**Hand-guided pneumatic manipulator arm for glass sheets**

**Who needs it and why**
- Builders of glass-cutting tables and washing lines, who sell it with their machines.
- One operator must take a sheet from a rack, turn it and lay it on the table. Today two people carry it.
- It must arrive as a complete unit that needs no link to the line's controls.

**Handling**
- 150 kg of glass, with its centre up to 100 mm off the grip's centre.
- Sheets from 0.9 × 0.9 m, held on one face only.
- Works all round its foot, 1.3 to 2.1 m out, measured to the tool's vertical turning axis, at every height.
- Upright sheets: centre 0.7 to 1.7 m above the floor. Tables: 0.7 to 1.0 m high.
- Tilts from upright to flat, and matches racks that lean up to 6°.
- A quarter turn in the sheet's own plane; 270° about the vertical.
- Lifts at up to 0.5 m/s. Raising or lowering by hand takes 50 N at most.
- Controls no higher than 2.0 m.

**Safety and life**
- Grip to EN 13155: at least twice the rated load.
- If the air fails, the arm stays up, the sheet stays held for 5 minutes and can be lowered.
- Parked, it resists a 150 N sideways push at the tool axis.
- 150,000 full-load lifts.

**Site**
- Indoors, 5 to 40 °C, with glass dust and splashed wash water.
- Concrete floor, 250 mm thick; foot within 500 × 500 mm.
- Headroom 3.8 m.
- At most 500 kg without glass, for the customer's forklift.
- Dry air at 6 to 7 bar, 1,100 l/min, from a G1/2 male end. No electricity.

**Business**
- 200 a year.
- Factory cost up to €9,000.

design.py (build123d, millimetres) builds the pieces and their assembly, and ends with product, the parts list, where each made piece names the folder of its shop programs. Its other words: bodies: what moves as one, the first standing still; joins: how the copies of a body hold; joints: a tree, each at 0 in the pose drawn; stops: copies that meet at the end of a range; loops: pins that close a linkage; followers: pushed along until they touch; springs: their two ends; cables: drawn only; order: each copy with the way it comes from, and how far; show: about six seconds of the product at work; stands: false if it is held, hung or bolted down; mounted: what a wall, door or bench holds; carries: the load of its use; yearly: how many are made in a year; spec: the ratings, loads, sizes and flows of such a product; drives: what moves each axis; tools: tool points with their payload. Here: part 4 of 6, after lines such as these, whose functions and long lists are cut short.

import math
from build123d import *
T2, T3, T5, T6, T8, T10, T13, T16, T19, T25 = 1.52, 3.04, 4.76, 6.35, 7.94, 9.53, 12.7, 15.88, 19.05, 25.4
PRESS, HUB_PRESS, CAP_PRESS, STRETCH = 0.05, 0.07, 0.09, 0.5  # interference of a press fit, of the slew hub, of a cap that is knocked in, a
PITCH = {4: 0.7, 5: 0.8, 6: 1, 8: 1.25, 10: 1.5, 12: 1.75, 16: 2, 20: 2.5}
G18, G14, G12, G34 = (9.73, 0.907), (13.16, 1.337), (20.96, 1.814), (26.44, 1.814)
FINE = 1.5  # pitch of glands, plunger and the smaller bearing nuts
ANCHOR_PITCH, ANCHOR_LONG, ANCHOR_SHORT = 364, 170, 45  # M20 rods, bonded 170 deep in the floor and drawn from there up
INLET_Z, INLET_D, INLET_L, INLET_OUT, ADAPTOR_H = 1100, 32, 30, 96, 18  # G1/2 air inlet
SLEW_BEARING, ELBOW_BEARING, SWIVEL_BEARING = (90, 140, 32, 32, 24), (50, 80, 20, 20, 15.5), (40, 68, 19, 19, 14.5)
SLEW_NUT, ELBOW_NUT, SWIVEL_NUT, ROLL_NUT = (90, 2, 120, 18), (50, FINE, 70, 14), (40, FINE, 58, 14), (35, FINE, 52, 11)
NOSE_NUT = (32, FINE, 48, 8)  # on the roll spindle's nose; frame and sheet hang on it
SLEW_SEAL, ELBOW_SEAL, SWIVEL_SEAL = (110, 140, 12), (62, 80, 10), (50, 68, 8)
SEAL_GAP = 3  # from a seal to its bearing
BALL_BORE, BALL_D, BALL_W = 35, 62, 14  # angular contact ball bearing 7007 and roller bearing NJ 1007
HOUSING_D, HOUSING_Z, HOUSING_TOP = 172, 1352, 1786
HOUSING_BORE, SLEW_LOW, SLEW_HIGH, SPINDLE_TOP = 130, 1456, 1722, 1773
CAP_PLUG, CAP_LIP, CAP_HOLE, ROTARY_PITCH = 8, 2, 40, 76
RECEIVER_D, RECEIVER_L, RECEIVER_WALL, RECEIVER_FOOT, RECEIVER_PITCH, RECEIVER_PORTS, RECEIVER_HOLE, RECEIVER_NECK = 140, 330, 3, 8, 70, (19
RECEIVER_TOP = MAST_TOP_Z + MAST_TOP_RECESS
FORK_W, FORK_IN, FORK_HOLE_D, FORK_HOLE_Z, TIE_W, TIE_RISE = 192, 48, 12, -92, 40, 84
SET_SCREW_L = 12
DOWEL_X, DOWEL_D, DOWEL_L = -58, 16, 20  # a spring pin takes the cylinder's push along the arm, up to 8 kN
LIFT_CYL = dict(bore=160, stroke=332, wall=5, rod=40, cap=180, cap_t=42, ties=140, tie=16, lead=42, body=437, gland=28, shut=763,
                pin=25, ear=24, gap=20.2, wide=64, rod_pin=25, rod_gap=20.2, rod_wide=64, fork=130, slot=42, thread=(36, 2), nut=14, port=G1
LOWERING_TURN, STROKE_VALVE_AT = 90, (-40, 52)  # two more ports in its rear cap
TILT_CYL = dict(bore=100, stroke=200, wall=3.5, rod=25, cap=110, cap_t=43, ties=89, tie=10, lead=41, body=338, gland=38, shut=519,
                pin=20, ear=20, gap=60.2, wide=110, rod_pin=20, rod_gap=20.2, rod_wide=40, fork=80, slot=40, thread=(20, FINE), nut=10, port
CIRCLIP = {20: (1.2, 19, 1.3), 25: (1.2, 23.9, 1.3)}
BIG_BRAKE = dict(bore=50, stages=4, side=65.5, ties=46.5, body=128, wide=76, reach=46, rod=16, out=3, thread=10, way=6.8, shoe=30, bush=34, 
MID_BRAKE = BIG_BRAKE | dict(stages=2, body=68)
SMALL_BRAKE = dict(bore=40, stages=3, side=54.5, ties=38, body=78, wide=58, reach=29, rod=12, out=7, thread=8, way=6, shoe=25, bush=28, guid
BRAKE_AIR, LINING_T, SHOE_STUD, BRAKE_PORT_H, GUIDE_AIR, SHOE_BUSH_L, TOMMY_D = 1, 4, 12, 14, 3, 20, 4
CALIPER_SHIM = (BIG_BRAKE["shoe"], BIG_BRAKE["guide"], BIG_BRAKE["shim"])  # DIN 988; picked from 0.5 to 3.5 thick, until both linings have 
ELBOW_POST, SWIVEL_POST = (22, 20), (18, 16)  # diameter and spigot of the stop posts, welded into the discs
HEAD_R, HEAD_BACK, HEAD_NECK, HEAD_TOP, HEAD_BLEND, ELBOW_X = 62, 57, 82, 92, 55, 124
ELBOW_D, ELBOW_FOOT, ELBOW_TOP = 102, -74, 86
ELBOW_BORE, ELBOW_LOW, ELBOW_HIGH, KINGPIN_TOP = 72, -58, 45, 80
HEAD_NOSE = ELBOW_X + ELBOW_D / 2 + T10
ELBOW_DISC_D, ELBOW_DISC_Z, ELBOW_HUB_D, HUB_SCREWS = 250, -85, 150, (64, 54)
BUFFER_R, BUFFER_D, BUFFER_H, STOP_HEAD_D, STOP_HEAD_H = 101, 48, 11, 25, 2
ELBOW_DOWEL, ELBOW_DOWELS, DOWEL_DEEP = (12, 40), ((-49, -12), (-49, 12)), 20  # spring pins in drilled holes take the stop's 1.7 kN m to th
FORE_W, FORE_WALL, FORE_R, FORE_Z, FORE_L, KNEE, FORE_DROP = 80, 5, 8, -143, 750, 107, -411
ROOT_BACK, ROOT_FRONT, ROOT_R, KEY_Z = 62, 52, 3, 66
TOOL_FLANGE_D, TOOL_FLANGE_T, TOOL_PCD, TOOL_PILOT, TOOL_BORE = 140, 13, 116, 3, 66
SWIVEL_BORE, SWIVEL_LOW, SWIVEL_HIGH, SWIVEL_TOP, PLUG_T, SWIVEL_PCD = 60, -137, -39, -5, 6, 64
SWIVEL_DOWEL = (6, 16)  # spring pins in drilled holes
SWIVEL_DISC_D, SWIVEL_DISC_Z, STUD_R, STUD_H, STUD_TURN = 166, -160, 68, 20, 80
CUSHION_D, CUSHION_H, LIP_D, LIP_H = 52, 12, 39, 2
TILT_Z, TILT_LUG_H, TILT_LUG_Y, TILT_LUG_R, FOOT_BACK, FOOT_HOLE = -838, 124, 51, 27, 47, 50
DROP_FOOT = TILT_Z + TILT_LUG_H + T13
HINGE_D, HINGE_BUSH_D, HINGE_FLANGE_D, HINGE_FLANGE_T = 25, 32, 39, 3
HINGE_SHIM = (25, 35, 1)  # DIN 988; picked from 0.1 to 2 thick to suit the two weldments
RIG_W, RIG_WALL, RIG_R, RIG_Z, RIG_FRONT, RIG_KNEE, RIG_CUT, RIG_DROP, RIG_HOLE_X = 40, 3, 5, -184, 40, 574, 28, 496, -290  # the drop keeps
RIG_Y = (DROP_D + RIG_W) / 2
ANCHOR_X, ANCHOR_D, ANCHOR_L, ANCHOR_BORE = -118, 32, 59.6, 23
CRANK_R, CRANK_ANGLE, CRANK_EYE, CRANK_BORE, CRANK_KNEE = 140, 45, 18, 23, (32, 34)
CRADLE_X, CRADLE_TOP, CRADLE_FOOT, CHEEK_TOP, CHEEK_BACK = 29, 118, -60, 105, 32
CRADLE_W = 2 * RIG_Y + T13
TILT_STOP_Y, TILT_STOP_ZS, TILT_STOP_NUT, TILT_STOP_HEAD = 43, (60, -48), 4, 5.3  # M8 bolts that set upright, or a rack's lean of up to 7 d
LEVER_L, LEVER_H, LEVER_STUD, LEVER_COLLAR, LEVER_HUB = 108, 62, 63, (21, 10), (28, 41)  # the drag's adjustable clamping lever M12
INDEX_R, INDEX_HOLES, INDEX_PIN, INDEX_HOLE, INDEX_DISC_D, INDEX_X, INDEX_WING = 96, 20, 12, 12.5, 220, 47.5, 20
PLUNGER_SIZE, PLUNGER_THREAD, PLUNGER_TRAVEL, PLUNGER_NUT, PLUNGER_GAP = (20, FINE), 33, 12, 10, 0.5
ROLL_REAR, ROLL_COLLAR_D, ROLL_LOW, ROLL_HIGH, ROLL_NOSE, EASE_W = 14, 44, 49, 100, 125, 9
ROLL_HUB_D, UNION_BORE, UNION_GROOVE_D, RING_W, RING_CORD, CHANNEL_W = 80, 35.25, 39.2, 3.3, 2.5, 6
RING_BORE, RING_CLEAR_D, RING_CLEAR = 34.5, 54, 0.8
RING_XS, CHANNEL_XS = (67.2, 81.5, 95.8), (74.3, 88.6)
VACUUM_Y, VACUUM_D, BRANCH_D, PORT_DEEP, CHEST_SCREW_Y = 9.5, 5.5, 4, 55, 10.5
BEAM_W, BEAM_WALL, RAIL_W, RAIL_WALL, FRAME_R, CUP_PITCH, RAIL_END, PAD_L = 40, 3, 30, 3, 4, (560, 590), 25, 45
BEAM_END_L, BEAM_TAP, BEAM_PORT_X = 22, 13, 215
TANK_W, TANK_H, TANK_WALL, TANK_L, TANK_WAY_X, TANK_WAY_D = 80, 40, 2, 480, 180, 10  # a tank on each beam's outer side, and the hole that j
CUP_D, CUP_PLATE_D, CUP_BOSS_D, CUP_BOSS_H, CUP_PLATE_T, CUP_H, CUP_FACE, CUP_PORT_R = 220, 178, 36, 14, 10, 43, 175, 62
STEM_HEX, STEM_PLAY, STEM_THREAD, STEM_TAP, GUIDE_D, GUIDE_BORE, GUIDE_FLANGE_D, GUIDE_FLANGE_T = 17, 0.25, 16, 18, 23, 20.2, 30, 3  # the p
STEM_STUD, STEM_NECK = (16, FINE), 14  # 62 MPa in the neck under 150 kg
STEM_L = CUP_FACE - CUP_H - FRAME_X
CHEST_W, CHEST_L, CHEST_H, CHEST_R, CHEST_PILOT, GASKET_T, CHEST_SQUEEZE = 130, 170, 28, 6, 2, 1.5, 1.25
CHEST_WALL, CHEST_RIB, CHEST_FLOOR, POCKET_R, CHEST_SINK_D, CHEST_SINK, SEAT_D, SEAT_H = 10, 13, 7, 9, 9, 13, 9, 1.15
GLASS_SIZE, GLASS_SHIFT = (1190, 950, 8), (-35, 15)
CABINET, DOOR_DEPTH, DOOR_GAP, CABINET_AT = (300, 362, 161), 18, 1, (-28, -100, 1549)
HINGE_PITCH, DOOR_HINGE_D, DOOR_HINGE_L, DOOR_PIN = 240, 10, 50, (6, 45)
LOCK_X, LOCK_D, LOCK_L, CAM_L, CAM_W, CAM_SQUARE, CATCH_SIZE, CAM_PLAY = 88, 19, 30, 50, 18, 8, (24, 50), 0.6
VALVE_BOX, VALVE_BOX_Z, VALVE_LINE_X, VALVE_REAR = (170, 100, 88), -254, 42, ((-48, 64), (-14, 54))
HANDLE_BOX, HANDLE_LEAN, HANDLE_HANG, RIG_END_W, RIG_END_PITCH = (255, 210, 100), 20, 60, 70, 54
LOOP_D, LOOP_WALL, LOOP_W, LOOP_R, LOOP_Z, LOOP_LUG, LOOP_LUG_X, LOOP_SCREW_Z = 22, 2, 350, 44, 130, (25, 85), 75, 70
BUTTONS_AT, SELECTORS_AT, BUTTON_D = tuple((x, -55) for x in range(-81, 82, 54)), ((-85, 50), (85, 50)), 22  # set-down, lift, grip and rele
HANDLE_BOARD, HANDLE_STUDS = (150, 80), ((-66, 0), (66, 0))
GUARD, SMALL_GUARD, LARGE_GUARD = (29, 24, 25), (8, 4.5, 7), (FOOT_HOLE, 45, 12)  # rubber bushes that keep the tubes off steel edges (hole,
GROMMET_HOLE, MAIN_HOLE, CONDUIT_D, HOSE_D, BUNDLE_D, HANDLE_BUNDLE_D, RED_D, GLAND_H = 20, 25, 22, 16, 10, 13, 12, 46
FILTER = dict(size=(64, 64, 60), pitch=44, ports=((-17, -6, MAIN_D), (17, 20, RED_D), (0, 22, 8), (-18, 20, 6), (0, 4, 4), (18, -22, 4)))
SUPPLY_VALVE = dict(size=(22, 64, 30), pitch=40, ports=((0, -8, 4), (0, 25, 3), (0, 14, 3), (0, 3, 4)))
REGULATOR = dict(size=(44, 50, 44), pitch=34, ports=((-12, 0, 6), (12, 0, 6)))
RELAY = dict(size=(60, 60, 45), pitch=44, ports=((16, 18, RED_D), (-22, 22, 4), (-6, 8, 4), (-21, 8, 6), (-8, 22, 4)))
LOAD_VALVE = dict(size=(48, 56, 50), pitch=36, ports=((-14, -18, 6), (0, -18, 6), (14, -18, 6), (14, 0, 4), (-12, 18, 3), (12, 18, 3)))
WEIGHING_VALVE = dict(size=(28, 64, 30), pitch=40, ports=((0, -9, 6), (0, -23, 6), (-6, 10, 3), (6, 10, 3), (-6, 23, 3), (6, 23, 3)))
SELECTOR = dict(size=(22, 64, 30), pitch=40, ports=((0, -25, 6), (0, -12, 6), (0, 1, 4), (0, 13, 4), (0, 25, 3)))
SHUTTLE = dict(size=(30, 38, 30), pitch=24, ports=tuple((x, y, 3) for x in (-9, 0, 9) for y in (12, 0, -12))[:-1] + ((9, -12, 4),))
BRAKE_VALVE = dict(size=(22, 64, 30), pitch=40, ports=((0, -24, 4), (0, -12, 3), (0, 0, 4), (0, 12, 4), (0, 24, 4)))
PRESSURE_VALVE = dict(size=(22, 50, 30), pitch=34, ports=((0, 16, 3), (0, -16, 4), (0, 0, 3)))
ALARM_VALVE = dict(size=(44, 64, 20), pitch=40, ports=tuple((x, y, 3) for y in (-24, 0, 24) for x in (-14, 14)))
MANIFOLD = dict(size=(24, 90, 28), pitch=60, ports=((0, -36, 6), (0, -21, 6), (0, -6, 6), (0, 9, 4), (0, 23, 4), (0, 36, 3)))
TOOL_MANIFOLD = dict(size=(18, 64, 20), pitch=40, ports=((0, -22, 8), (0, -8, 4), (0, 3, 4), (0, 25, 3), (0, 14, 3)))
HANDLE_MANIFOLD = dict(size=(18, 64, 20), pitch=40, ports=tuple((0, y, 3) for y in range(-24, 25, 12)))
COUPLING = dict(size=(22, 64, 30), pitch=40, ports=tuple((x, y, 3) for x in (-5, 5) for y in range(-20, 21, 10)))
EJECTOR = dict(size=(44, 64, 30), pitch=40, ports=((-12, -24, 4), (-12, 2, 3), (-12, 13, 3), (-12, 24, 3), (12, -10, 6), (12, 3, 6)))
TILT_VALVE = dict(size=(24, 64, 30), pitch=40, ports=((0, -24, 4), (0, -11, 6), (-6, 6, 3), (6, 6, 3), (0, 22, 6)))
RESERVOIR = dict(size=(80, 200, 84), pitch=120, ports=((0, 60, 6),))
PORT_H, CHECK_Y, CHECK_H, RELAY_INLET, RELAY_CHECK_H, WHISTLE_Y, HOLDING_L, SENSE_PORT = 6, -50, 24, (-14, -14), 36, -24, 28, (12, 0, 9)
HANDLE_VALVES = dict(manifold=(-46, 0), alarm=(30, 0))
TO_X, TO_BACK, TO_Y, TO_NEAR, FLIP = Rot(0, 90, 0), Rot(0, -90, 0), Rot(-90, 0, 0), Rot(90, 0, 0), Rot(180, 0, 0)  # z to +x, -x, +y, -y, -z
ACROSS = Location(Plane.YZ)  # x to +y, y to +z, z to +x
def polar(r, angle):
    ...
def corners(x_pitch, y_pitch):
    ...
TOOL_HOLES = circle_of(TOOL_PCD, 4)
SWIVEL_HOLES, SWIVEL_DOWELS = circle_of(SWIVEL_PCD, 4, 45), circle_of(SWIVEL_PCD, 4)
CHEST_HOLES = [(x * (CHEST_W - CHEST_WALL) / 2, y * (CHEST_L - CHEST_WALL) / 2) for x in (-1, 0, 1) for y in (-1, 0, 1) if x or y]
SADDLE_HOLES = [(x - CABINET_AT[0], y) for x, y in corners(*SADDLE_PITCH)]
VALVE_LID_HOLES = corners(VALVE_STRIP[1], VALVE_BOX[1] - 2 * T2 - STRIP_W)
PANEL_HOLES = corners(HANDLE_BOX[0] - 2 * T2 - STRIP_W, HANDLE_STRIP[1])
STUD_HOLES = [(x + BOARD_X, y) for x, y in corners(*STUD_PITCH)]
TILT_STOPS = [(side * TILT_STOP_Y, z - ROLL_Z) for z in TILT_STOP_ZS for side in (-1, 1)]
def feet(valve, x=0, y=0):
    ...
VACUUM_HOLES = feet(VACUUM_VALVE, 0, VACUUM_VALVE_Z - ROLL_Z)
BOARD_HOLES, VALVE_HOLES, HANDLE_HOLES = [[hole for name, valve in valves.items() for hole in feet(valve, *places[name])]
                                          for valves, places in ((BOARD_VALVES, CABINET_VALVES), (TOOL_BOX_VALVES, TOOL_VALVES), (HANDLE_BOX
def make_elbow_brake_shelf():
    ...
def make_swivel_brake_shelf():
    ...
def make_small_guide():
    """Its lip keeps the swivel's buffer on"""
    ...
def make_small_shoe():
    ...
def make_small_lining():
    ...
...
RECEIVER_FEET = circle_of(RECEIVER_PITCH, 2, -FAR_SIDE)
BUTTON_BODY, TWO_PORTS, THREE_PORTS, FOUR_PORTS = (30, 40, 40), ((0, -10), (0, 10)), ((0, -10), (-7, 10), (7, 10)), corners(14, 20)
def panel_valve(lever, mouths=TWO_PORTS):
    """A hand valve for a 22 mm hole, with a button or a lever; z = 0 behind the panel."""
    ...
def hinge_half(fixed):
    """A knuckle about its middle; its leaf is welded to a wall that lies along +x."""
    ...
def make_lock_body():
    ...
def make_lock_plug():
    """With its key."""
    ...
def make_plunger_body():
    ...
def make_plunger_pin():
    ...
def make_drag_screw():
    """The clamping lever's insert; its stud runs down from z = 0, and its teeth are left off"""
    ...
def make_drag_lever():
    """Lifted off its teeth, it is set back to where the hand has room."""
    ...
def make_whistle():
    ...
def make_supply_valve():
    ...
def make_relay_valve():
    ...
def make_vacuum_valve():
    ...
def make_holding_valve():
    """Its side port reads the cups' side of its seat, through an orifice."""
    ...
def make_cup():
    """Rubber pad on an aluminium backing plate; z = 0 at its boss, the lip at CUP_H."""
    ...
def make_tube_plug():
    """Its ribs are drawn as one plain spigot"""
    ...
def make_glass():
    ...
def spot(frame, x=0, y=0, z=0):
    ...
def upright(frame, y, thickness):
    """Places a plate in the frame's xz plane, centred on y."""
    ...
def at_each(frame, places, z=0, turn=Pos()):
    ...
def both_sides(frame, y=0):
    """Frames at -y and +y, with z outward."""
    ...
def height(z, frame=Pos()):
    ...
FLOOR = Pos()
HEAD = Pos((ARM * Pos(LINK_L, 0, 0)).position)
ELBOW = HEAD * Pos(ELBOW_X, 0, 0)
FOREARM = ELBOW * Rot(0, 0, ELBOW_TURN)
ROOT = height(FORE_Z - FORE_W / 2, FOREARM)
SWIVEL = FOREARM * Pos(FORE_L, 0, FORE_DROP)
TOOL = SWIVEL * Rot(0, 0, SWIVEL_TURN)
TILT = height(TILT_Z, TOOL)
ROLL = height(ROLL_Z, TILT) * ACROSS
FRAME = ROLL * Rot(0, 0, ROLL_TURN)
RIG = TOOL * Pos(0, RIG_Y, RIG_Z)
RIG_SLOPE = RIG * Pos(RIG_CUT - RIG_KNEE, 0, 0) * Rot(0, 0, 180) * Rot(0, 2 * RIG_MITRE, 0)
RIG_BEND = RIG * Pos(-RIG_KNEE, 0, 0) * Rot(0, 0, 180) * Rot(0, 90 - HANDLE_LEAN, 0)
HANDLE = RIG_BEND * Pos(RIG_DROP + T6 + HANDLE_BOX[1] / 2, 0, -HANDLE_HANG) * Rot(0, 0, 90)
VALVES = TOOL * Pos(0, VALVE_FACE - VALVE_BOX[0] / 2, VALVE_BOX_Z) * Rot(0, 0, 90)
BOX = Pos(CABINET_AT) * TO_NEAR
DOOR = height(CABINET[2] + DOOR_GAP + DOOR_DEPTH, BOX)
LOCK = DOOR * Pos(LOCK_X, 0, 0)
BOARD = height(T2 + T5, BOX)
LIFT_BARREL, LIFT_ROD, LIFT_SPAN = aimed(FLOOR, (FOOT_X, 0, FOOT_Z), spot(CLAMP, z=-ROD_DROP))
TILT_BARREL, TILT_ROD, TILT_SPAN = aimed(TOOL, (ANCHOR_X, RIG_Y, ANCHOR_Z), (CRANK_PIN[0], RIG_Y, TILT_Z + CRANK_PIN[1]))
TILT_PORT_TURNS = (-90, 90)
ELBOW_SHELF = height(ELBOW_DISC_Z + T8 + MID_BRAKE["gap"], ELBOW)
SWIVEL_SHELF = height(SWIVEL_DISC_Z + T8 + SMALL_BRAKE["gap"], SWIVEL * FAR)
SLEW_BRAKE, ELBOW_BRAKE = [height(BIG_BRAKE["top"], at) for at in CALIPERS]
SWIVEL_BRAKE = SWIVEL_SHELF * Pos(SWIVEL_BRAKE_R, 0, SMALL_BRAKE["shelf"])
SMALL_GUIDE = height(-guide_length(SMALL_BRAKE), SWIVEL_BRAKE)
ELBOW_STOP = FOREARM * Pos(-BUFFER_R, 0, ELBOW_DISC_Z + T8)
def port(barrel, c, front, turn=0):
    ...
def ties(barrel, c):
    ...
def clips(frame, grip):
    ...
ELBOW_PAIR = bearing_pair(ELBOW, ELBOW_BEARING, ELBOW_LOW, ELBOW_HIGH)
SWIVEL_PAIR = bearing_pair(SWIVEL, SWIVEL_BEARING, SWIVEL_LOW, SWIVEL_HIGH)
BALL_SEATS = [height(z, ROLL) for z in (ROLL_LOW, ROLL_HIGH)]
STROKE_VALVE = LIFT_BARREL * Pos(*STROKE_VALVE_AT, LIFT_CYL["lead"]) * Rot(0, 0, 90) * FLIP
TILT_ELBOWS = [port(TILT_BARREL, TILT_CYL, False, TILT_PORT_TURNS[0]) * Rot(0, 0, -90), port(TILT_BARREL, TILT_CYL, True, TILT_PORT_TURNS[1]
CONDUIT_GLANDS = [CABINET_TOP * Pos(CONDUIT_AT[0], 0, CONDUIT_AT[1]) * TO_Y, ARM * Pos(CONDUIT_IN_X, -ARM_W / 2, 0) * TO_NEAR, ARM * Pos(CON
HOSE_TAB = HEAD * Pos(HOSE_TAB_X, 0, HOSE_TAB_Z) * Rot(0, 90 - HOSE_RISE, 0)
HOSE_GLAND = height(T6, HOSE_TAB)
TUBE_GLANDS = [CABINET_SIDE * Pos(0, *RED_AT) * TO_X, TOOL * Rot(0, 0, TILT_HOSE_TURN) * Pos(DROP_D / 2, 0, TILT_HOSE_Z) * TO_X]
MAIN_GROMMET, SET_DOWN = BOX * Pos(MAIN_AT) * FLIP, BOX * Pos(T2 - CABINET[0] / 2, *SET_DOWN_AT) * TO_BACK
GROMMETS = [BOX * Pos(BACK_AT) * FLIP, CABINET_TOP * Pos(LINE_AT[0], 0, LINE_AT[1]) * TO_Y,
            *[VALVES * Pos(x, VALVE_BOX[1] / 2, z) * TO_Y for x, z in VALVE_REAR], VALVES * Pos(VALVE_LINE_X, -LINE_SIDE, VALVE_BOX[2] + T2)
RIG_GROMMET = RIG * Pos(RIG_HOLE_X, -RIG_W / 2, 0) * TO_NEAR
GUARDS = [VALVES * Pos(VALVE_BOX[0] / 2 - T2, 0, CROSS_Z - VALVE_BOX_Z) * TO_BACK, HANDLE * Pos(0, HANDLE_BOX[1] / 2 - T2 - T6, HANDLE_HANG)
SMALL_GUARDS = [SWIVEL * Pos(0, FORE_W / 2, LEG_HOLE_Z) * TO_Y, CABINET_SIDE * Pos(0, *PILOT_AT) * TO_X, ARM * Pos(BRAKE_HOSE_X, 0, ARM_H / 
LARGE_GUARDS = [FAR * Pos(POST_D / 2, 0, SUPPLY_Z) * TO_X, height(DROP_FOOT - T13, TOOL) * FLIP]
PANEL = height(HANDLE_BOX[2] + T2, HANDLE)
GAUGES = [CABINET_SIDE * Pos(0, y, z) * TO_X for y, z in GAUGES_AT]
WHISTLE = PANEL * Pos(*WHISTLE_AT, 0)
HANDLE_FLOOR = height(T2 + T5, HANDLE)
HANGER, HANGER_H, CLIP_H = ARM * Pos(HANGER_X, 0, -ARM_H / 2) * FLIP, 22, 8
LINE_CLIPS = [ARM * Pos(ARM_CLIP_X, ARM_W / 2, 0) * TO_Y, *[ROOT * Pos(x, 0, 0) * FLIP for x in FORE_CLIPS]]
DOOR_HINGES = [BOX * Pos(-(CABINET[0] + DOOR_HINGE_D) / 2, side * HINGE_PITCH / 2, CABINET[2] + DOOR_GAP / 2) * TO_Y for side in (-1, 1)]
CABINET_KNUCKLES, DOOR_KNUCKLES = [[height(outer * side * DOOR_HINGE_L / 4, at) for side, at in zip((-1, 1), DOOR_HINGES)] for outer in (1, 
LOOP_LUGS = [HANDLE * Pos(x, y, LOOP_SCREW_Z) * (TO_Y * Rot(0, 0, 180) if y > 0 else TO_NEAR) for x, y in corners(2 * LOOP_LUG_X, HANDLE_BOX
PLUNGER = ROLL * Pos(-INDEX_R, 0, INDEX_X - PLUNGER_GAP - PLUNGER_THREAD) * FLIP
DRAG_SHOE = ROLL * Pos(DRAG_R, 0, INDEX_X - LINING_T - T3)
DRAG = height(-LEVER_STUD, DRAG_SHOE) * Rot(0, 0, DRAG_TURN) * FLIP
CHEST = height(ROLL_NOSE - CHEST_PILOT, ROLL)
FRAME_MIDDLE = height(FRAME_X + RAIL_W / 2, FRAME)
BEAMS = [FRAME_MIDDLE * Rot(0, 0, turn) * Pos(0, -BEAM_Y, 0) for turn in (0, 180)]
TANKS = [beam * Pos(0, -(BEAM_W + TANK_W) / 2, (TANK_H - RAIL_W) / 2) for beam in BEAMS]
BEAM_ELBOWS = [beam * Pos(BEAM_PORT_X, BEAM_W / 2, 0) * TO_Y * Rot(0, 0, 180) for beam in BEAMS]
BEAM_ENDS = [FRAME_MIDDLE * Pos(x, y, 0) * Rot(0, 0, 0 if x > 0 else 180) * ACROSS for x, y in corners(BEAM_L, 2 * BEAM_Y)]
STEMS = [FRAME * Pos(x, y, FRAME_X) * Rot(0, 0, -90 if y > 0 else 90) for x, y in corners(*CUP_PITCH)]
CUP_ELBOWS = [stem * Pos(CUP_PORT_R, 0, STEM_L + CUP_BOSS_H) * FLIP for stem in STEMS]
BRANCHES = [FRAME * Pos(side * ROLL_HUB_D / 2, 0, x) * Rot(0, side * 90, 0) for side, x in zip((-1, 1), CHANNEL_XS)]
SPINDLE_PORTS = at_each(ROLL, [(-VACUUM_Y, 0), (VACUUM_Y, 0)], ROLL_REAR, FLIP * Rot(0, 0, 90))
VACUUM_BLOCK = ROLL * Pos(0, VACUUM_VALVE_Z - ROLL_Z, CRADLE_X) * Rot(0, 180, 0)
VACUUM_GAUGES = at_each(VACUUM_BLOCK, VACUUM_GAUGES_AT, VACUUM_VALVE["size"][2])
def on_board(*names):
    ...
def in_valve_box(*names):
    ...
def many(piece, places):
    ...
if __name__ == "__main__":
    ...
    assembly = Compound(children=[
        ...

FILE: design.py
        STROKE_VALVE * make_stroke_valve(),  # Stroke valve-1
        STROKE_VALVE * make_stroke_feeler(),  # Stroke feeler-1
        *many(make_lug_bush(), [LIFT_BARREL * TO_Y, LIFT_ROD * TO_Y]),  # Lug bush
        *many(make_lug_ball(), [LIFT_BARREL * TO_Y, LIFT_ROD * TO_Y]),  # Lug ball
        *many(make_cylinder_pin(), [LIFT_BARREL * TO_Y, LIFT_ROD * TO_Y]),  # Cylinder pin
        *many(circlip(LIFT_CYL["pin"]), clips(LIFT_BARREL, LIFT_CYL["wide"]) + clips(LIFT_ROD, LIFT_CYL["rod_wide"])),  # Cylinder circlip
        *many(make_head_cheek(), [upright(HEAD, side * (FORK_IN + T16 / 2), T16) for side in (-1, 1)]),  # Head cheek
        ELBOW * make_elbow_housing(),  # Elbow housing-1
        HEAD * Pos(HEAD_NOSE - T10, 0, 0) * ACROSS * make_nose_plate(),  # Nose plate-1
        HOSE_TAB * make_hose_tab(),  # Hose tab-1
        height(-HEAD_R - T13, ELBOW) * make_elbow_stop(),  # Elbow stop-1
        ELBOW_SHELF * make_elbow_brake_shelf(),  # Elbow brake shelf-1
        ELBOW_BRAKE * brake_body(MID_BRAKE),  # Elbow brake cylinder-1
        ELBOW_BRAKE * brake_piston(MID_BRAKE),  # Elbow brake piston-1
        *many(taper_outer(ELBOW_BEARING), ELBOW_PAIR),  # Elbow bearing outer ring
        *many(taper_inner(ELBOW_BEARING), ELBOW_PAIR),  # Elbow bearing inner ring
        height(ELBOW_LOW - SEAL_GAP - ELBOW_SEAL[2], ELBOW) * lip_seal(ELBOW_SEAL),  # Elbow seal-1
        height(ELBOW_HIGH + ELBOW_BEARING[2], FOREARM) * face_nut(ELBOW_NUT),  # Elbow nut-1
        height(ELBOW_TOP, ELBOW) * make_elbow_cap(),  # Elbow cap-1
        ROOT * make_root_block(),  # Root block-1
        ROOT * make_kingpin(),  # Kingpin-1
        ROOT * Pos(0, -FORE_W / 2, KEY_Z) * TO_NEAR * plain_ring(*WASHERS[12]),  # Key washer-1
        ROOT * Pos(0, -FORE_W / 2 - WASHERS[12][2], KEY_Z) * TO_NEAR * hex_bolt(12, 25),  # Key bolt-1
        FOREARM * make_elbow_hub(),  # Elbow hub-1
        height(ELBOW_DISC_Z, FOREARM) * make_elbow_disc(),  # Elbow disc-1
        *many(sunk_screw(6, 35), at_each(FOREARM, corners(*HUB_SCREWS), ELBOW_DISC_Z + T8)),  # Elbow disc screw
        *many(spring_pin(*ELBOW_DOWEL), at_each(FOREARM, ELBOW_DOWELS, ELBOW_DISC_Z + T8, FLIP)),  # Elbow dowel
        ELBOW_STOP * make_elbow_post(),  # Elbow post-1
        ELBOW_STOP * plain_ring(ELBOW_POST[0] - STRETCH, BUFFER_D, BUFFER_H),  # Elbow buffer-1
        height(FORE_Z, FOREARM) * make_forearm_beam(),  # Forearm beam-1
        FOREARM * Pos(FORE_L - KNEE, 0, FORE_Z) * Rot(0, 45, 0) * make_forearm_knee(),  # Forearm knee-1
        FOREARM * Pos(FORE_L, 0, FORE_Z - KNEE) * TO_X * make_forearm_leg(),  # Forearm leg-1
        SWIVEL * make_forearm_flange(),  # Forearm flange-1
        SWIVEL * make_swivel_housing(),  # Swivel housing-1
        height(-TOOL_FLANGE_T, SWIVEL) * make_swivel_flange(),  # Swivel flange-1
        SWIVEL_SHELF * make_swivel_brake_shelf(),  # Swivel brake shelf-1
        SMALL_GUIDE * make_small_guide(),  # Small guide-1
        height(SHOE_BUSH_L / 2, SMALL_GUIDE) * bush(SMALL_BRAKE["shoe"], SMALL_BRAKE["bush"], SHOE_BUSH_L),  # Small guide bush-1
        height(LIP_H, SMALL_GUIDE) * plain_ring(SMALL_BRAKE["guide"] - STRETCH, CUSHION_D, CUSHION_H),  # Swivel buffer-1
        SWIVEL_BRAKE * brake_body(SMALL_BRAKE),  # Swivel brake cylinder-1
        SWIVEL_BRAKE * brake_piston(SMALL_BRAKE),  # Swivel brake piston-1
        height(-SMALL_BRAKE["out"], SWIVEL_BRAKE) * make_small_shoe(),  # Small shoe-1
        height(BRAKE_AIR - GUIDE_AIR, SMALL_GUIDE) * make_small_lining(),  # Small lining-1
        *many(hex_bolt(6, 20), at_each(SWIVEL_BRAKE, corners(SMALL_BRAKE["ties"], SMALL_BRAKE["ties"]), -SMALL_BRAKE["shelf"], FLIP)),  # Swivel brake bolt
        *many(cap_screw(10, 25), at_each(SWIVEL, TOOL_HOLES, -TOOL_FLANGE_T, FLIP)),  # Tool screw
        *many(taper_outer(SWIVEL_BEARING), SWIVEL_PAIR),  # Swivel bearing outer ring
        *many(taper_inner(SWIVEL_BEARING), SWIVEL_PAIR),  # Swivel bearing inner ring
        height(SWIVEL_LOW - SEAL_GAP - SWIVEL_SEAL[2], SWIVEL) * lip_seal(SWIVEL_SEAL),  # Swivel seal-1
        height(SWIVEL_HIGH + SWIVEL_BEARING[2], TOOL) * face_nut(SWIVEL_NUT),  # Swivel nut-1
        TOOL * make_swivel_spindle(),  # Swivel spindle-1
        height(SWIVEL_DISC_Z, TOOL) * make_swivel_disc(),  # Swivel disc-1
        *many(sunk_screw(5, 16), at_each(TOOL, SWIVEL_HOLES, SWIVEL_DISC_Z + T8)),  # Swivel disc screw
        *many(spring_pin(*SWIVEL_DOWEL), at_each(TOOL, SWIVEL_DOWELS, SWIVEL_DISC_Z + T8, FLIP)),  # Swivel dowel
        TOOL * Pos(*polar(STUD_R, STUD_TURN), SWIVEL_DISC_Z + T8) * make_swivel_post(),  # Swivel post-1
        TOOL * make_drop_tube(),  # Drop tube-1
        height(DROP_FOOT - T13, TOOL) * make_foot_plate(),  # Foot plate-1
        *many(make_tilt_lug(), [upright(TILT, side * (TILT_LUG_Y - T13 / 2), T13) for side in (-1, 1)]),  # Tilt lug
        *many(make_hinge_bush(), both_sides(TILT, TILT_LUG_Y)),  # Hinge bush
        height(RIG_Z - RIG_W / 2 - T13, TOOL) * make_rig_plate(),  # Rig plate-1
        VALVES * Pos(VALVE_BOX[0] / 2, 0, VALVE_BOX[2] / 2) * ACROSS * make_valve_bracket(),  # Valve bracket-1
        RIG * make_outrigger(),  # Outrigger-1
        RIG_SLOPE * make_outrigger_knee(),  # Outrigger knee-1
        RIG_BEND * make_outrigger_drop(),  # Outrigger drop-1
        HANDLE * Pos(0, HANDLE_BOX[1] / 2, HANDLE_HANG) * TO_Y * make_outrigger_end(),  # Outrigger end-1
        RIG * Pos(RIG_FRONT, 0, 0) * ACROSS * make_tube_plug(),  # Tube plug-1
        TILT_BARREL * TO_Y * make_anchor_sleeve(),  # Anchor sleeve-1
        *many(bush(TILT_CYL["pin"], ANCHOR_BORE, 20), both_sides(TILT_BARREL, ANCHOR_L / 2 - 10)),  # Anchor bush
        TILT_BARREL * TO_Y * make_anchor_pin(),  # Anchor pin-1
        *many(circlip(TILT_CYL["pin"]), clips(TILT_BARREL, TILT_CYL["wide"])),  # Anchor circlip
        TILT_BARREL * cylinder_rear(TILT_CYL, TILT_PORT_TURNS[0]),  # Tilt cylinder rear cap-1
        TILT_BARREL * cylinder_barrel(TILT_CYL),  # Tilt cylinder barrel-1
        TILT_BARREL * cylinder_front(TILT_CYL, TILT_PORT_TURNS[1]),  # Tilt cylinder front cap-1
        *many(tie_rod(TILT_CYL), ties(TILT_BARREL, TILT_CYL)),  # Tilt cylinder tie rod
        TILT_ROD * piston_rod(TILT_CYL),  # Tilt cylinder rod-1
        height(-TILT_CYL["fork"] - TILT_CYL["nut"], TILT_ROD) * nut(20, 30, TILT_CYL["nut"]),  # Tilt rod nut-1
        TILT_ROD * rod_clevis(TILT_CYL),  # Tilt clevis-1
        *many(elbow_fitting(G12, 6), TILT_ELBOWS),  # Tilt speed valve
        TILT_ROD * TO_Y * bush(TILT_CYL["rod_pin"], CRANK_BORE, 20),  # Crank bush-1
        TILT_ROD * TO_Y * make_crank_pin(),  # Crank pin-1
        *many(circlip(20), clips(TILT_ROD, TILT_CYL["rod_wide"])),  # Crank circlip
        TILT * TO_Y * make_hinge_pin(),  # Hinge pin-1
        *many(plain_ring(*HINGE_SHIM), both_sides(TILT, CRADLE_W / 2 - T13 - HINGE_SHIM[2]) + both_sides(TILT, CRADLE_W / 2)),  # Hinge shim
        *many(circlip(HINGE_D), clips(TILT, CRADLE_W + 2 * HINGE_SHIM[2])),  # Hinge circlip
        upright(TILT, -RIG_Y, T13) * make_cradle_cheek(),  # Cradle cheek-1
        upright(TILT, RIG_Y, T13) * make_crank(),  # Crank-1
        height(CRADLE_X, ROLL) * make_cradle_plate(),  # Cradle plate-1
        *many(hex_bolt(8, 20), at_each(ROLL, TILT_STOPS, CRADLE_X - TILT_STOP_NUT, FLIP)),  # Tilt stop
        *many(nut(8, 13, TILT_STOP_NUT), at_each(ROLL, TILT_STOPS, CRADLE_X, FLIP)),  # Tilt stop nut
        DRAG * make_drag_screw(),  # Drag screw-1
        DRAG * make_drag_lever(),  # Drag lever-1
        DRAG_SHOE * make_drag_shoe(),  # Drag shoe-1
        height(T3, DRAG_SHOE) * make_drag_lining(),  # Drag lining-1
        ROLL * make_roll_spindle(),  # Roll spindle-1
        *many(ball_outer(), BALL_SEATS),  # Ball bearing outer ring
        *many(ball_inner(), BALL_SEATS),  # Ball bearing inner ring
        height(CRADLE_X, ROLL) * FLIP * bearing_nut(ROLL_NUT),  # Roll nut-1
        height(ROLL_HIGH + BALL_W, ROLL) * bearing_nut(NOSE_NUT),  # Nose nut-1
        *many(make_holding_valve(), SPINDLE_PORTS),  # Spindle fitting
        VACUUM_BLOCK * make_vacuum_valve(),  # Vacuum valve-1
        *many(sunk_screw(4, 25), at_each(ROLL, VACUUM_HOLES, CRADLE_X + T16)),  # Vacuum valve screw
        *many(gauge_case(*SMALL_GAUGE), VACUUM_GAUGES),  # Vacuum gauge
        *many(gauge_dial(*SMALL_GAUGE), VACUUM_GAUGES),  # Vacuum gauge dial
        PLUNGER * make_plunger_body(),  # Plunger body-1
        PLUNGER * make_plunger_pin(),  # Plunger pin-1
        ROLL * Pos(-INDEX_R, 0, CRADLE_X) * FLIP * nut(PLUNGER_SIZE[0], 30, PLUNGER_NUT),  # Plunger nut-1
        CHEST * make_vacuum_chest(),  # Vacuum chest-1
        *many(o_ring(6, 1.5), at_each(CHEST, [(-VACUUM_Y, 0), (VACUUM_Y, 0)], CHEST_PILOT + SEAT_H / 2)),  # Chest ring
        *many(cap_screw(5, 20), at_each(CHEST, [(0, -CHEST_SCREW_Y), (0, CHEST_SCREW_Y)], CHEST_H - CHEST_SINK)),  # Chest screw
        height(CHEST_H, CHEST) * make_chest_gasket(),  # Chest gasket-1
        height(CHEST_H + CHEST_SQUEEZE, CHEST) * make_chest_lid(),  # Chest lid-1
        *many(button_screw(4, 12), at_each(CHEST, CHEST_HOLES, CHEST_H + CHEST_SQUEEZE + T3)),  # Chest lid screw
        FRAME * make_roll_hub(),  # Roll hub-1
        *many(o_ring(RING_BORE, RING_CORD), [height(x, FRAME) for x in RING_XS]),  # Union ring
        *many(make_branch_fitting(), BRANCHES),  # Branch fitting
        height(INDEX_X, FRAME) * make_index_disc(),  # Index disc-1
        *many(make_cross_beam(), BEAMS),  # Cross beam
        *many(make_vacuum_tank(), TANKS),  # Vacuum tank
        *many(make_tank_end(), [tank * Pos(x, 0, 0) * ACROSS for tank in TANKS for x in (-TANK_L / 2 - T3, TANK_L / 2)]),  # Tank end
        *many(make_beam_end(), BEAM_ENDS),  # Beam end
        *many(make_rail(), at_each(FRAME_MIDDLE, [(-CUP_PITCH[0] / 2, 0), (CUP_PITCH[0] / 2, 0)], turn=Rot(0, 0, 90))),  # Rail
        *many(make_rail_sleeve(), [height(BEAM_END_L, end) for end in BEAM_ENDS]),  # Rail sleeve
        *many(make_rail_pad(), [height(BEAM_END_L + RAIL_W, end) for end in BEAM_ENDS]),  # Rail pad
        *many(sunk_screw(8, 50), [height(BEAM_END_L + RAIL_W + T10, end) for end in BEAM_ENDS]),  # Rail screw
        *many(make_cup_guide(), [height(RAIL_W, stem) for stem in STEMS]),  # Cup guide
        *many(make_cup_stem(), STEMS),  # Cup stem
        *many(plain_ring(*LARGE_WASHER), [stem * FLIP for stem in STEMS]),  # Stem washer
        *many(button_screw(8, 16), [height(LARGE_WASHER[2], stem * FLIP) for stem in STEMS]),  # Stem screw
        *many(make_cup_spring(), [height(RAIL_W + GUIDE_FLANGE_T, stem) for stem in STEMS]),  # Cup spring
        *many(make_cup(), [height(STEM_L, stem) for stem in STEMS]),  # Cup
        *many(elbow_fitting(G18, 8), CUP_ELBOWS + BEAM_ELBOWS),  # Cup elbow
        FRAME * Pos(*GLASS_SHIFT, CUP_FACE) * make_glass(),  # Glass sheet-1
        BOX * make_cabinet(),  # Cabinet-1

        DOOR * FLIP * make_door(),  # Door-1
        *many(hinge_half(True), CABINET_KNUCKLES),  # Door hinge pin half
        *many(hinge_half(False), DOOR_KNUCKLES),  # Door hinge cap half
        *many(plain_pin(*DOOR_PIN), [height(-DOOR_PIN[1] / 2, at) for at in DOOR_HINGES]),  # Door hinge pin
        DOOR * Pos(CABINET[0] / 2 - T2 - CATCH_SIZE[0] / 2, 0, CAM_PLAY - LOCK_L - 2) * make_catch(),  # Catch-1
        LOCK * make_lock_body(),  # Lock body-1
        LOCK * make_lock_plug(),  # Lock plug-1
        height(-T2, LOCK) * FLIP * nut(LOCK_D, 22, 4),  # Lock nut-1
        height(-LOCK_L - 2 - T3, LOCK) * make_lock_cam(),  # Lock cam-1
        height(-LOCK_L - 2 - T3, LOCK) * FLIP * button_screw(5, 8),  # Lock screw-1
        height(T2, BOX) * make_valve_board(),  # Valve board-1
        *many(cap_screw(6, 12), at_each(BOX, SADDLE_HOLES, T2)),  # Cabinet screw
        *many(plain_pin(5, 12), at_each(BOX, STUD_HOLES) + at_each(HANDLE, HANDLE_STUDS)),  # Board stud
        *many(nut(5, *NUTS[5]), at_each(BOARD, STUD_HOLES) + at_each(HANDLE_FLOOR, HANDLE_STUDS)),  # Board nut
        *many(sunk_screw(4, 12), at_each(BOX, BOARD_HOLES, T2, FLIP) + at_each(HANDLE, HANDLE_HOLES, T2, FLIP)),  # Board screw
        *many(make_reservoir(), on_board("reservoir")),  # Reservoir
        on_board("reservoir")[0] * Pos(0, CHECK_Y, RESERVOIR["size"][2] + PORT_H) * straight_fitting(G14, 9, 17, CHECK_H, 6),  # Non-return valve-1
        on_board("relay")[0] * Pos(*RELAY_INLET, RELAY["size"][2]) * straight_fitting(G12, 12, 24, RELAY_CHECK_H, RED_D),  # Relay check-1
        *many(regulator(FILTER, 56, 92), on_board("filter")),  # Filter regulator
        *many(block_valve(MANIFOLD), on_board("manifold")),  # Manifold
        *many(regulator(REGULATOR, 50), on_board("empty", "limit")),  # Balance regulator
        *many(block_valve(SELECTOR), on_board("selector")),  # Load selector
        *many(block_valve(WEIGHING_VALVE), on_board("weighing")),  # Weighing valve
        *many(block_valve(BRAKE_VALVE), on_board("brake")),  # Brake valve
        *many(block_valve(PRESSURE_VALVE), on_board("landed")),  # Pressure valve
        *many(make_relay_valve(), on_board("relay")),  # Relay valve
        *many(make_supply_valve(), on_board("supply")),  # Supply valve
        *many(block_valve(LOAD_VALVE), on_board("load")),  # Load valve
        *many(block_valve(SHUTTLE), on_board("shuttle")),  # Shuttle valve
        *many(make_whistle(), [on_board("supply")[0] * Pos(0, WHISTLE_Y, SUPPLY_VALVE["size"][2]), WHISTLE]),  # Whistle
        *many(gauge_case(*GAUGE), GAUGES),  # Pressure gauge
        *many(gauge_dial(*GAUGE), GAUGES),  # Pressure gauge dial
        *many(make_gauge_socket(), [height(-T2, at) * FLIP for at in (*GAUGES, WHISTLE)]),  # Gauge socket
        *many(gland(25, CONDUIT_D, GLAND_H), CONDUIT_GLANDS),  # Conduit gland
        height(-T2, CONDUIT_GLANDS[0]) * FLIP * nut(25, 30, 6),  # Conduit nut-1
        HOSE_GLAND * gland(20, HOSE_D, GLAND_H / 2),  # Hose gland-1
        *many(gland(20, 12, GLAND_H / 3), TUBE_GLANDS),  # Tube gland
        height(-T2, TUBE_GLANDS[0]) * FLIP * nut(20, 24, 5),  # Tube gland nut-1
        *many(grommet(T2), GROMMETS),  # Grommet
        MAIN_GROMMET * grommet(T2, MAIN_HOLE),  # Supply grommet-1
        RIG_GROMMET * grommet(RIG_WALL),  # Outrigger grommet-1
        *many(guard_bush(*GUARD), GUARDS),  # Guard bush
        *many(guard_bush(*SMALL_GUARD), SMALL_GUARDS),  # Small guard bush
        *many(guard_bush(*LARGE_GUARD), LARGE_GUARDS),  # Large guard bush
        HANGER * tube_clip(HANGER_H),  # Line hanger-1
        *many(tube_clip(CLIP_H), LINE_CLIPS),  # Line clip
        VALVES * make_valve_box(),  # Valve box-1
        *many(make_valve_strip(), at_each(VALVES, [(0, y) for _, y in VALVE_LID_HOLES[:2]], VALVE_BOX[2] - T5)),  # Valve strip
        height(VALVE_BOX[2], VALVES) * make_valve_lid(),  # Valve lid-1
        *many(block_valve(EJECTOR), in_valve_box("ejector")),  # Ejector
        *many(block_valve(TILT_VALVE), in_valve_box("tilt")),  # Tilt valve
        *many(block_valve(COUPLING), in_valve_box("coupling")),  # Tube coupling
        *many(block_valve(TOOL_MANIFOLD), in_valve_box("manifold")),  # Tool manifold
        height(T2, HANDLE) * make_handle_board(),  # Handle board-1
        HANDLE_FLOOR * Pos(HANDLE_VALVES["manifold"]) * block_valve(HANDLE_MANIFOLD),  # Handle manifold-1
        HANDLE_FLOOR * Pos(HANDLE_VALVES["alarm"]) * block_valve(ALARM_VALVE),  # Alarm valve-1
        *many(button_screw(4, 8), at_each(VALVES, VALVE_HOLES, turn=FLIP)),  # Valve screw
        *many(button_screw(4, 6), at_each(VALVES, VALVE_LID_HOLES, VALVE_BOX[2] + T2) + at_each(PANEL, PANEL_HOLES)),  # Lid screw
        HANDLE * make_handle_box(),  # Handle box-1
        *many(make_handle_strip(), at_each(HANDLE, [(x, 0) for x, _ in PANEL_HOLES[::2]], HANDLE_BOX[2] - T5, Rot(0, 0, 90))),  # Handle strip
        height(-T6, GUARDS[1]) * make_handle_plate(),  # Handle plate-1
        height(-T2, PANEL) * make_handle_panel(),  # Handle panel-1
        *many(cap_screw(6, 14), at_each(GUARDS[1], corners(RIG_END_PITCH, RIG_END_PITCH))),  # Handle box screw
        *many(panel_valve(False), [PANEL * Pos(*BUTTONS_AT[0], -T2), SET_DOWN]),  # Set-down button
        *many(panel_valve(False), at_each(PANEL, BUTTONS_AT[1:], -T2)),  # Button valve
        PANEL * Pos(*SELECTORS_AT[0], -T2) * panel_valve(True, THREE_PORTS),  # Tilt selector-1
        PANEL * Pos(*SELECTORS_AT[1], -T2) * panel_valve(True, FOUR_PORTS),  # Brake selector-1
        *many(plain_ring(BUTTON_D, 29, 7), [*at_each(PANEL, BUTTONS_AT + SELECTORS_AT), height(T2, SET_DOWN)]),  # Bezel
        height(LOOP_Z, HANDLE) * make_loop_handle(),  # Loop handle-1
        *many(make_loop_lug(), LOOP_LUGS),  # Loop lug
        *many(button_screw(6, 8), [height(-T2, lug) * FLIP for lug in LOOP_LUGS[::2]]),  # Lower loop screw
        *many(button_screw(6, 14), [height(-T2 - T6, lug) * FLIP for lug in LOOP_LUGS[1::2]]),  # Upper loop screw
    ])


# Pieces

YELLOW, BLUE, GREY, DARK_GREY, LIGHT_GREY, BLACK = "#d39a26 paint", "#3f74ba paint", "#bcbcb8 paint", "#8e8884 paint", "#a9adb0 paint", "black paint"
FRAME_GREY, ZINC, BRIGHT, DARK = "#74787c paint", "zinc steel", "ground steel", "#4a484c paint"
S235, S355, C45, DC01 = "mild steel S235", "structural steel S355", "steel C45", "steel DC01"


def made(material, finish, *names):
    return {name: {"folder": name.lower().replace(" ", "_"), "material": material, "finish": finish} for name in names}


def thread(male, size, start, end):
    """size: a coarse metric diameter, or (diameter, pitch); start and end: points, or heights on z."""
    d, pitch = size[:2] if isinstance(size, tuple) else (size, PITCH[size])
    start, end = [list(p) if isinstance(p, (tuple, list)) else [0, 0, p] for p in (start, end)]
    return {"male": male, "d": d, "pitch": pitch, "from": start, "to": end}


def bought(name, material, finish, grams, *threads):
    return {"bought": name, "material": material, "finish": finish, "grams": grams, **({"threads": list(threads)} if threads else {})}


def taper_pieces(name, code, bearing, grams):
    unit = f"taper roller bearing {code}, {bearing[0]} x {bearing[1]} x {bearing[2]}"
    return {f"{name} outer ring": bought(unit, "bearing steel 100Cr6", BRIGHT, round(0.33 * grams)), f"{name} inner ring": bought(unit, "bearing steel 100Cr6", BRIGHT, round(0.67 * grams))}


def cylinder_pieces(name, c, turns, grams, *more_ports):
    unit = f"tie-rod air cylinder {c['bore']} x {c['stroke']}, low friction, cushioned, with rear clevis"
    ports = [port(FLOOR, c, front, turn) for front, turn in enumerate(turns)]
    rear, front = [thread(False, c["port"], spot(at), spot(at, z=-14)) for at in ports]
    d, end = c["thread"][0], c["lead"] + c["body"]
    return {f"{name} cylinder rear cap": bought(unit, "aluminium", DARK, grams[0], rear, *more_ports),
            f"{name} cylinder front cap": bought(unit, "aluminium", DARK, grams[1], front, *[thread(False, c["tie"], (x, y, end - c["cap_t"]), (x, y, end)) for x, y in corners(c["ties"], c["ties"])]),
            f"{name} cylinder barrel": bought(unit, "aluminium", "aluminium", grams[2]),
            f"{name} cylinder tie rod": bought(unit, "steel", ZINC, grams[3], thread(True, c["tie"], c["body"] - c["cap_t"] - 5, c["body"])),
            f"{name} cylinder rod": bought(unit, "steel C45", "chrome", grams[4], thread(True, c["thread"], -c["fork"] - c["nut"] - 3, 1.5 * d - c["fork"])),
            f"{name} rod nut": bought(f"piston rod lock nut M{d}x{c['thread'][1]}", "steel", ZINC, grams[5], thread(False, c["thread"], 0, c["nut"])),
            f"{name} clevis": bought(f"rod clevis M{d}x{c['thread'][1]}, pin {c['rod_pin']}", "steel", ZINC, grams[6], thread(False, c["thread"], -c["fork"], 1.5 * d + 3 - c["fork"]))}


def brake_pieces(name, brake, grams):
    unit = f"short-stroke multi-piston air cylinder {brake['bore']} x 5, {brake['stages']} stages, spring return, rear port with quick-exhaust fitting"
    holes = [thread(False, 6, (x, y, 0), (x, y, 12)) for x, y in corners(brake["ties"], brake["ties"]) if brake["way"] == 6]
    return {f"{name} brake cylinder": bought(unit, "aluminium", "aluminium", grams[0], *holes),
            f"{name} brake piston": bought(unit, "stainless steel", "stainless steel", grams[1], thread(False, brake["thread"], -brake["out"], SHOE_STUD + 3 - brake["out"]))}


def hand_valve(name, finish, grams):
    return bought(f"{name}, for a 22 mm hole", "PA6", finish, grams, thread(True, (BUTTON_D, 1), 0, 10))


def guard_piece(size, grams):
    return bought("rubber guard bush {} x {} x {}".format(*size), "rubber", "black rubber", grams)


def valve_piece(name, valve, finish, grams, *threads):
    return bought(name, "aluminium", finish, grams, *[thread(False, 4, (x, y, 0), (x, y, 10)) for x, y in feet(valve)], *threads)


def bearing_nut_piece(code, size, grams):
    return bought(f"bearing lock nut {code}, M{size[0]}x{size[1]}", "steel", "blackened steel", grams, thread(False, size, 0, size[3]))


def seal_piece(seal, grams):
    return bought("rotary shaft seal {} x {} x {}, steel-cased, outside lip, nbr".format(*seal), "rubber", "black rubber", grams)


def circlip_piece(d, grams):
    return bought("shaft circlip DIN 471 {} x {}, groove {} x {}".format(d, *CIRCLIP[d]), "spring steel", "blackened spring steel", grams)


SHUT_OFF_UNIT, PLUNGER_UNIT = "venting mini ball valve G1/2, male to female, T handle, 15 bar", "index plunger M20x1.5, pin 12, travel 12, with rest position"
LUG_UNIT, FACE_LOCK = "spherical plain bearing GE 25 UK, 25 x 42 x 20, maintenance-free", "with face holes and axial locking screws"
LEVER_UNIT = f"adjustable clamping lever M12 x {LEVER_STUD}, lever {LEVER_L} mm, zinc"
LOWERING_UNIT = "2/2 push-button poppet valve G1/2, normally shut, with a 1.5 mm throttle and silencer"
STROKE_UNIT = "3/2 end-of-stroke valve G1/4, normally open, with a sealed sprung feeler, 3 mm tubes"
BALL_UNIT = "angular contact ball bearing 7007 AC-2RS, 35 x 62 x 14"
LOWERING_PORT = port(FLOOR, LIFT_CYL, False, LOWERING_TURN)


def gland_piece(name, d, grams):
    return bought(name, "PA6", "black plastic", grams, thread(True, (d, FINE), 0, -GLAND_THREAD))


PIECES = {
    **made(S235, BLUE, "Base plate", "Column tube", "Gusset", "Column flange", "Inlet boss"),
    **made(S235, YELLOW, "Housing flange", "Cylinder shelf", "Foot lug", "Saddle", "Slew brake shelf", "Mast flange", "Mast tube", "Mast top", "Fork cheek", "Fork tie",
           "Pivot cap", "Arm tube", "Arm end", "Arm boss", "Weight sleeve", "Counterweight", "Clamp top", "Clamp base", "Rod lug", "Link tube", "Link eye",
           "Head cheek", "Nose plate", "Hose tab", "Elbow brake shelf", "Elbow cap", "Elbow hub", "Root block", "Forearm beam", "Forearm knee", "Forearm leg", "Forearm flange",
           "Swivel flange", "Swivel brake shelf", "Rig plate", "Outrigger", "Outrigger knee", "Outrigger drop", "Outrigger end", "Anchor sleeve", "Valve bracket", "Valve strip",
           "Big guide", "Small guide"),
    **made(S355, YELLOW, "Slew hub", "Slew housing", "Elbow housing", "Elbow stop", "Swivel housing"),
    **made(S355, LIGHT_GREY, "Swivel spindle"),
    **made(S235, LIGHT_GREY, "Drop tube", "Foot plate", "Tilt lug"),
    **made(S235, FRAME_GREY, "Cradle cheek", "Crank", "Cradle plate", "Roll hub", "Index disc", "Beam end", "Rail pad", "Tank end"), **made(S355, FRAME_GREY, "Cross beam", "Rail", "Vacuum tank"),
    **made(S235, "blackened steel", "Slew disc"),
    **made(S355, ZINC, "Caliper top", "Caliper bridge", "Caliper jaw", "Drag shoe"),
    **made(DC01, ZINC, "Pivot shim"),
    **made(S355, "yellow zinc steel", "Elbow disc", "Elbow post"),
    **made(S355, ZINC, "Swivel disc", "Swivel post"),
    **made(S235, ZINC, "Slew cap", "Big shoe", "Small shoe", "Pivot spacer", "Rail sleeve", "Valve board", "Handle board", "Lock cam"),
    **made(C45, "bare steel", "Roll spindle"),
    **made(C45, BRIGHT, "Pivot pin"),
    **made(C45, ZINC, "Cylinder pin", "Anchor pin", "Crank pin", "Hinge pin", "Cup stem"),
    **made("alloy steel 42CrMo4", "bare steel", "Slew spindle", "Kingpin"),
    **made("phenolic laminate", "#4a3020 plastic", "Big lining", "Small lining", "Drag lining"),
    **made("phosphor bronze", "bronze", "Cup guide"),
    **made("spring steel", ZINC, "Cup spring"),
    **made("aluminium 6061-T6", "#5c6066 paint", "Vacuum chest", "Chest lid"),
    **made("rubber NBR", "black rubber", "Chest gasket"),
    **made(DC01, GREY, "Cabinet", "Door"), **made(S235, GREY, "Catch"),
    **made(DC01, YELLOW, "Valve box", "Valve lid"),
    **made(DC01, DARK_GREY, "Handle box", "Handle panel"), **made(S235, DARK_GREY, "Handle strip", "Handle plate"),
    **made(S235, BLACK, "Loop handle", "Loop lug"),
    **{name: {"bought": size} for name, size in {
        "Anchor": f"ROD M20x{ANCHOR_SHORT}", "Long anchor": f"ROD M20x{ANCHOR_LONG}", "Anchor washer": "ISO7089 M20", "Anchor nut": "ISO4032 M20",
        "Column screw": "ISO4762 M12x45", "Mast screw": "ISO4762 M12x30", "Rotary joint screw": "ISO4762 M6x30", "Brake screw": "ISO4762 M6x80", "Slew brake screw": "ISO4762 M6x140", "Swivel brake bolt": "ISO4017 M6x20",
        "Pivot cap screw": "ISO7380 M5x16", "Pin set screw": f"ISO4026 M6x{SET_SCREW_L}", "Weight screw": "ISO4762 M16x50", "Clamp bolt": "ISO4017 M10x140", "Clamp washer": "ISO7089 M10",
        "Clamp nut": "ISO7040 M10", "Key bolt": "ISO4017 M12x25", "Key washer": "ISO7089 M12", "Elbow disc screw": "ISO10642 M6x35", "Tool screw": "ISO4762 M10x25",
        "Swivel disc screw": "ISO10642 M5x16", "Chest screw": "ISO4762 M5x20", "Chest lid screw": "ISO7380 M4x12", "Rail screw": "ISO10642 M8x50", "Lock screw": "ISO7380 M5x8",
        "Cabinet screw": "ISO4762 M6x12", "Board stud": "STUD M5x12", "Board nut": "ISO4032 M5", "Board screw": "ISO10642 M4x12", "Valve screw": "ISO7380 M4x8", "Lid screw": "ISO7380 M4x6",
        "Handle box screw": "ISO4762 M6x14", "Lower loop screw": "ISO7380 M6x8", "Upper loop screw": "ISO7380 M6x14",
        "Door hinge pin": "ISO2338 {}x{}".format(*DOOR_PIN), "Receiver screw": "ISO4762 M8x30", "Vacuum valve screw": "ISO10642 M4x25",
        "Tilt stop": "ISO4017 M8x20", "Stem screw": "ISO7380 M8x16", "Chest ring": "ORING 6x1.5", "Union ring": f"ORING {RING_BORE}x{RING_CORD}"}.items()},
    **taper_pieces("Slew bearing", 32018, SLEW_BEARING, 1750), **taper_pieces("Elbow bearing", 32010, ELBOW_BEARING, 370), **taper_pieces("Swivel bearing", 32008, SWIVEL_BEARING, 270),
    "Pivot bearing outer ring": bought("cylindrical roller bearing NJ 1007, 35 x 62 x 14", "bearing steel 100Cr6", BRIGHT, 115),  # 38 kN standing; it gets 16 with the elbow square
    "Pivot bearing inner ring": bought("cylindrical roller bearing NJ 1007, 35 x 62 x 14", "bearing steel 100Cr6", BRIGHT, 50),
    "Ball bearing outer ring": bought(BALL_UNIT, "bearing steel 100Cr6", BRIGHT, 100),
    "Ball bearing inner ring": bought(BALL_UNIT, "bearing steel 100Cr6", BRIGHT, 55),
    "Slew seal": seal_piece(SLEW_SEAL, 120), "Elbow seal": seal_piece(ELBOW_SEAL, 38), "Swivel seal": seal_piece(SWIVEL_SEAL, 28),
    "Slew nut": bearing_nut_piece(FACE_LOCK, SLEW_NUT, 650), "Elbow nut": bearing_nut_piece(FACE_LOCK, ELBOW_NUT, 190),
    "Swivel nut": bearing_nut_piece(FACE_LOCK, SWIVEL_NUT, 140), "Roll nut": bearing_nut_piece("KMK7 with integral lock", ROLL_NUT, 80),
    "Nose nut": bearing_nut_piece("with integral lock", NOSE_NUT, 52),
    **{name: bought("slotted spring pin ISO 8752 {} x {}, heavy duty".format(*size), "spring steel", "blackened spring steel", grams)
       for name, size, grams in (("Clamp dowel", (DOWEL_D, DOWEL_L), 17), ("Elbow dowel", ELBOW_DOWEL, 22), ("Swivel dowel", SWIVEL_DOWEL, 2))},
    "Caliper shim": bought("shim ring DIN 988, {} x {} x {}".format(*CALIPER_SHIM), "steel", "bare steel", 10.7),
    "Hinge shim": bought("shim ring DIN 988, {} x {} x {}".format(*HINGE_SHIM), "steel", "bare steel", 3.7),
    "Tilt stop nut": bought("thin nut ISO 4035, M8", "steel", ZINC, 3, thread(False, 8, 0, TILT_STOP_NUT)),
    "Cylinder circlip": circlip_piece(25, 1.9), "Anchor circlip": circlip_piece(20, 1.3), "Crank circlip": circlip_piece(20, 1.3), "Hinge circlip": circlip_piece(25, 1.9),
    "Lug bush": bought(LUG_UNIT, "bearing steel 100Cr6", BRIGHT, 55), "Lug ball": bought(LUG_UNIT, "bearing steel 100Cr6", BRIGHT, 60),
    "Anchor bush": bought("wrapped plain bush 20 x 23 x 20", "bronze", "bronze", 15),
    "Crank bush": bought("wrapped plain bush 20 x 23 x 20", "bronze", "bronze", 15), "Hinge bush": bought("flanged bronze bush 25 x 32 x 15, flange 39 x 3", "bronze", "bronze", 45),
    "Big guide bush": bought("wrapped plain bush 30 x 34 x 20", "bronze", "bronze", 30), "Small guide bush": bought("wrapped plain bush 25 x 28 x 20", "bronze", "bronze", 19),
    **cylinder_pieces("Lift", LIFT_CYL, (0, 0), (3700, 3400, 2470, 710, 7400, 130, 1500), thread(False, G12, spot(LOWERING_PORT), spot(LOWERING_PORT, z=-14)),
                      thread(False, G14, (*STROKE_VALVE_AT, LIFT_CYL["lead"]), (*STROKE_VALVE_AT, LIFT_CYL["lead"] + 12))),
    **cylinder_pieces("Tilt", TILT_CYL, TILT_PORT_TURNS, (1900, 1300, 750, 215, 2150, 35, 550)),
    **brake_pieces("Slew", BIG_BRAKE, (1000, 330)), **brake_pieces("Elbow", MID_BRAKE, (540, 170)), **brake_pieces("Swivel", SMALL_BRAKE, (420, 140)),
    "Rotary joint stem": bought("rotary air joint G3/4, one passage, 10 bar", "stainless steel", "stainless steel", 330, thread(True, G34, SPINDLE_TOP - HOUSING_TOP - CAP_LIP, SPINDLE_TOP - HOUSING_TOP - CAP_LIP - 15)),
    "Rotary joint body": bought("rotary air joint G3/4, one passage, 10 bar", "aluminium", "aluminium", 380),
    "Rotary joint bush": bought("rubber sleeve 6 x 14.5 x 22", "rubber", "black rubber", 4),
    "Inlet adaptor": bought("bulkhead adaptor G1/2, male and female, with push-in tail for 16 mm tube", "brass", "brass", 70, thread(True, G12, 0, -14), thread(False, G12, ADAPTOR_H, ADAPTOR_H - 12)),
    "Shut-off body": bought(SHUT_OFF_UNIT, "brass", "nickel", 95, thread(True, G12, (-TAP_L / 2, 0, 0), (TAP_MALE - TAP_L / 2, 0, 0)), thread(False, G12, (TAP_L / 2, 0, 0), (TAP_L / 2 - TAP_FEMALE, 0, 0))),
    "Shut-off handle": bought(SHUT_OFF_UNIT, "aluminium", "red", 8),
    "Rise valve": bought("exhaust flow fuse G1/2 with silencer, shuts over 170 l/min, resets itself", "brass", "brass", 55, thread(True, G12, 0, -10)),
    "Lowering valve": bought(LOWERING_UNIT, "brass", "nickel", 150, thread(True, G12, 0, -12)), "Lowering button": bought(LOWERING_UNIT, "aluminium", "red", 11),
    "Stroke valve": bought(STROKE_UNIT, "brass", "nickel", 75, thread(True, G14, 0, -10)), "Stroke feeler": bought(STROKE_UNIT, "stainless steel", "stainless steel", 6),
    "Blocking valve": bought("pilot-operated blocking valve G1/2 with excess-flow checks, 1100 l/min in and 1800 out, 12 mm tube, 4 mm pilot", "brass", "nickel", 65, thread(True, G12, 0, -7)),
    "Tilt speed valve": bought("meter-out flow regulator G1/2, 6 mm tube", "brass", "nickel", 55, thread(True, G12, 0, -7)),
    "Non-return valve": bought("non-return valve G1/4, 6 mm tube", "brass", "nickel", 30, thread(True, G14, 0, -9)),
    "Relay check": bought("non-return valve G1/2, 12 mm tube, opens at 0.05 bar", "brass", "nickel", 85, thread(True, G12, 0, -12)),
    "Receiver": bought("air receiver 4.4 l, 11 bar, 140 x 330, two G1/4 side ports, two M8 feet", "aluminium", "aluminium", 1450,
                       *[thread(False, 8, (x, y, 0), (x, y, -12)) for x, y in RECEIVER_FEET],
                       *[thread(False, G14, (RECEIVER_D / 2 + 1, 0, z - RECEIVER_TOP), (RECEIVER_D / 2 - 9, 0, z - RECEIVER_TOP)) for z in RECEIVER_PORTS]),
    "Receiver check": bought("long push-in elbow G1/4 with non-return valve, 8 mm tube", "brass", "nickel", 42, thread(True, G14, 0, -7)),
    "Receiver elbow": bought("long push-in elbow G1/4, 8 mm tube", "brass", "nickel", 38, thread(True, G14, 0, -7)),
    "Spindle fitting": bought("vacuum holding valve G1/8, opens backward at 2 bar of blow-off, 6 mm tube, swivelling 3 mm gauge port", "brass", "nickel", 26, thread(True, G18, 0, -7)),
    "Cup elbow": bought("push-in elbow G1/8, 8 mm tube", "brass", "black plastic", 16, thread(True, G18, 0, -7)),
    "Branch fitting": bought("swivelling push-in branch G1/8, three 8 mm tubes", "brass", "black plastic", 26, thread(True, G18, 0, -7)),
    "Grease nipple": bought("grease nipple M8x1", "steel", ZINC, 4, thread(True, (8, 1), 0, -6)),
    "Elbow buffer": bought("polyurethane buffer ring 48 x 21.5 x 11, 90 Shore A", "rubber", "black rubber", 19),
    "Swivel buffer": bought("polyurethane buffer ring 52 x 35.5 x 12, 90 Shore A", "rubber", "black rubber", 16),
    "Plunger body": bought(PLUNGER_UNIT, "zinc steel", ZINC, 65, thread(True, PLUNGER_SIZE, -1, -PLUNGER_THREAD)),  # 1700 N: 150 kg that hang 110 mm off centre
    "Plunger pin": bought(PLUNGER_UNIT, "steel", "black", 80),
    "Plunger nut": bought("thin lock nut M20x1.5", "steel", ZINC, 35, thread(False, PLUNGER_SIZE, 0, PLUNGER_NUT)),
    # 140 N on the lever press the lining with 5.2 kN, 14 MPa, and hold 162 N m: 150 kg that hang 110 mm off centre don't swing when the plunger is out
    "Drag screw": bought(LEVER_UNIT, "steel", "blackened steel", 105, thread(True, 12, 0, -LEVER_STUD)),
    "Drag lever": bought(LEVER_UNIT, "zinc", "black", 205),
    # At minus 85 kPa and a friction of 0.5 the four hold 5.6 kN in shear; one circuit alone holds 2.3 kN at the alarm's minus 70
    "Cup": bought("glass lifting vacuum cup 220 mm, rubber pad on aluminium plate, M16x1.5, G1/8 port", "aluminium", "#34363c plastic", 1250,
                  thread(False, STEM_STUD, 0, STEM_THREAD + 3), thread(False, G18, (CUP_PORT_R, 0, CUP_BOSS_H), (CUP_PORT_R, 0, CUP_BOSS_H + 9))),
    "Stem washer": bought("wide washer ISO 7094, 9 x 28 x 3", "steel", ZINC, 13),
    "Glass sheet": {**bought("float glass sheet {} x {} x {}".format(*GLASS_SIZE), "glass", "clear", 22600), "prop": True},
    "Tube plug": bought("ribbed end plug for tube 40 x 40 x 3", "polyethylene", "black plastic", 9),
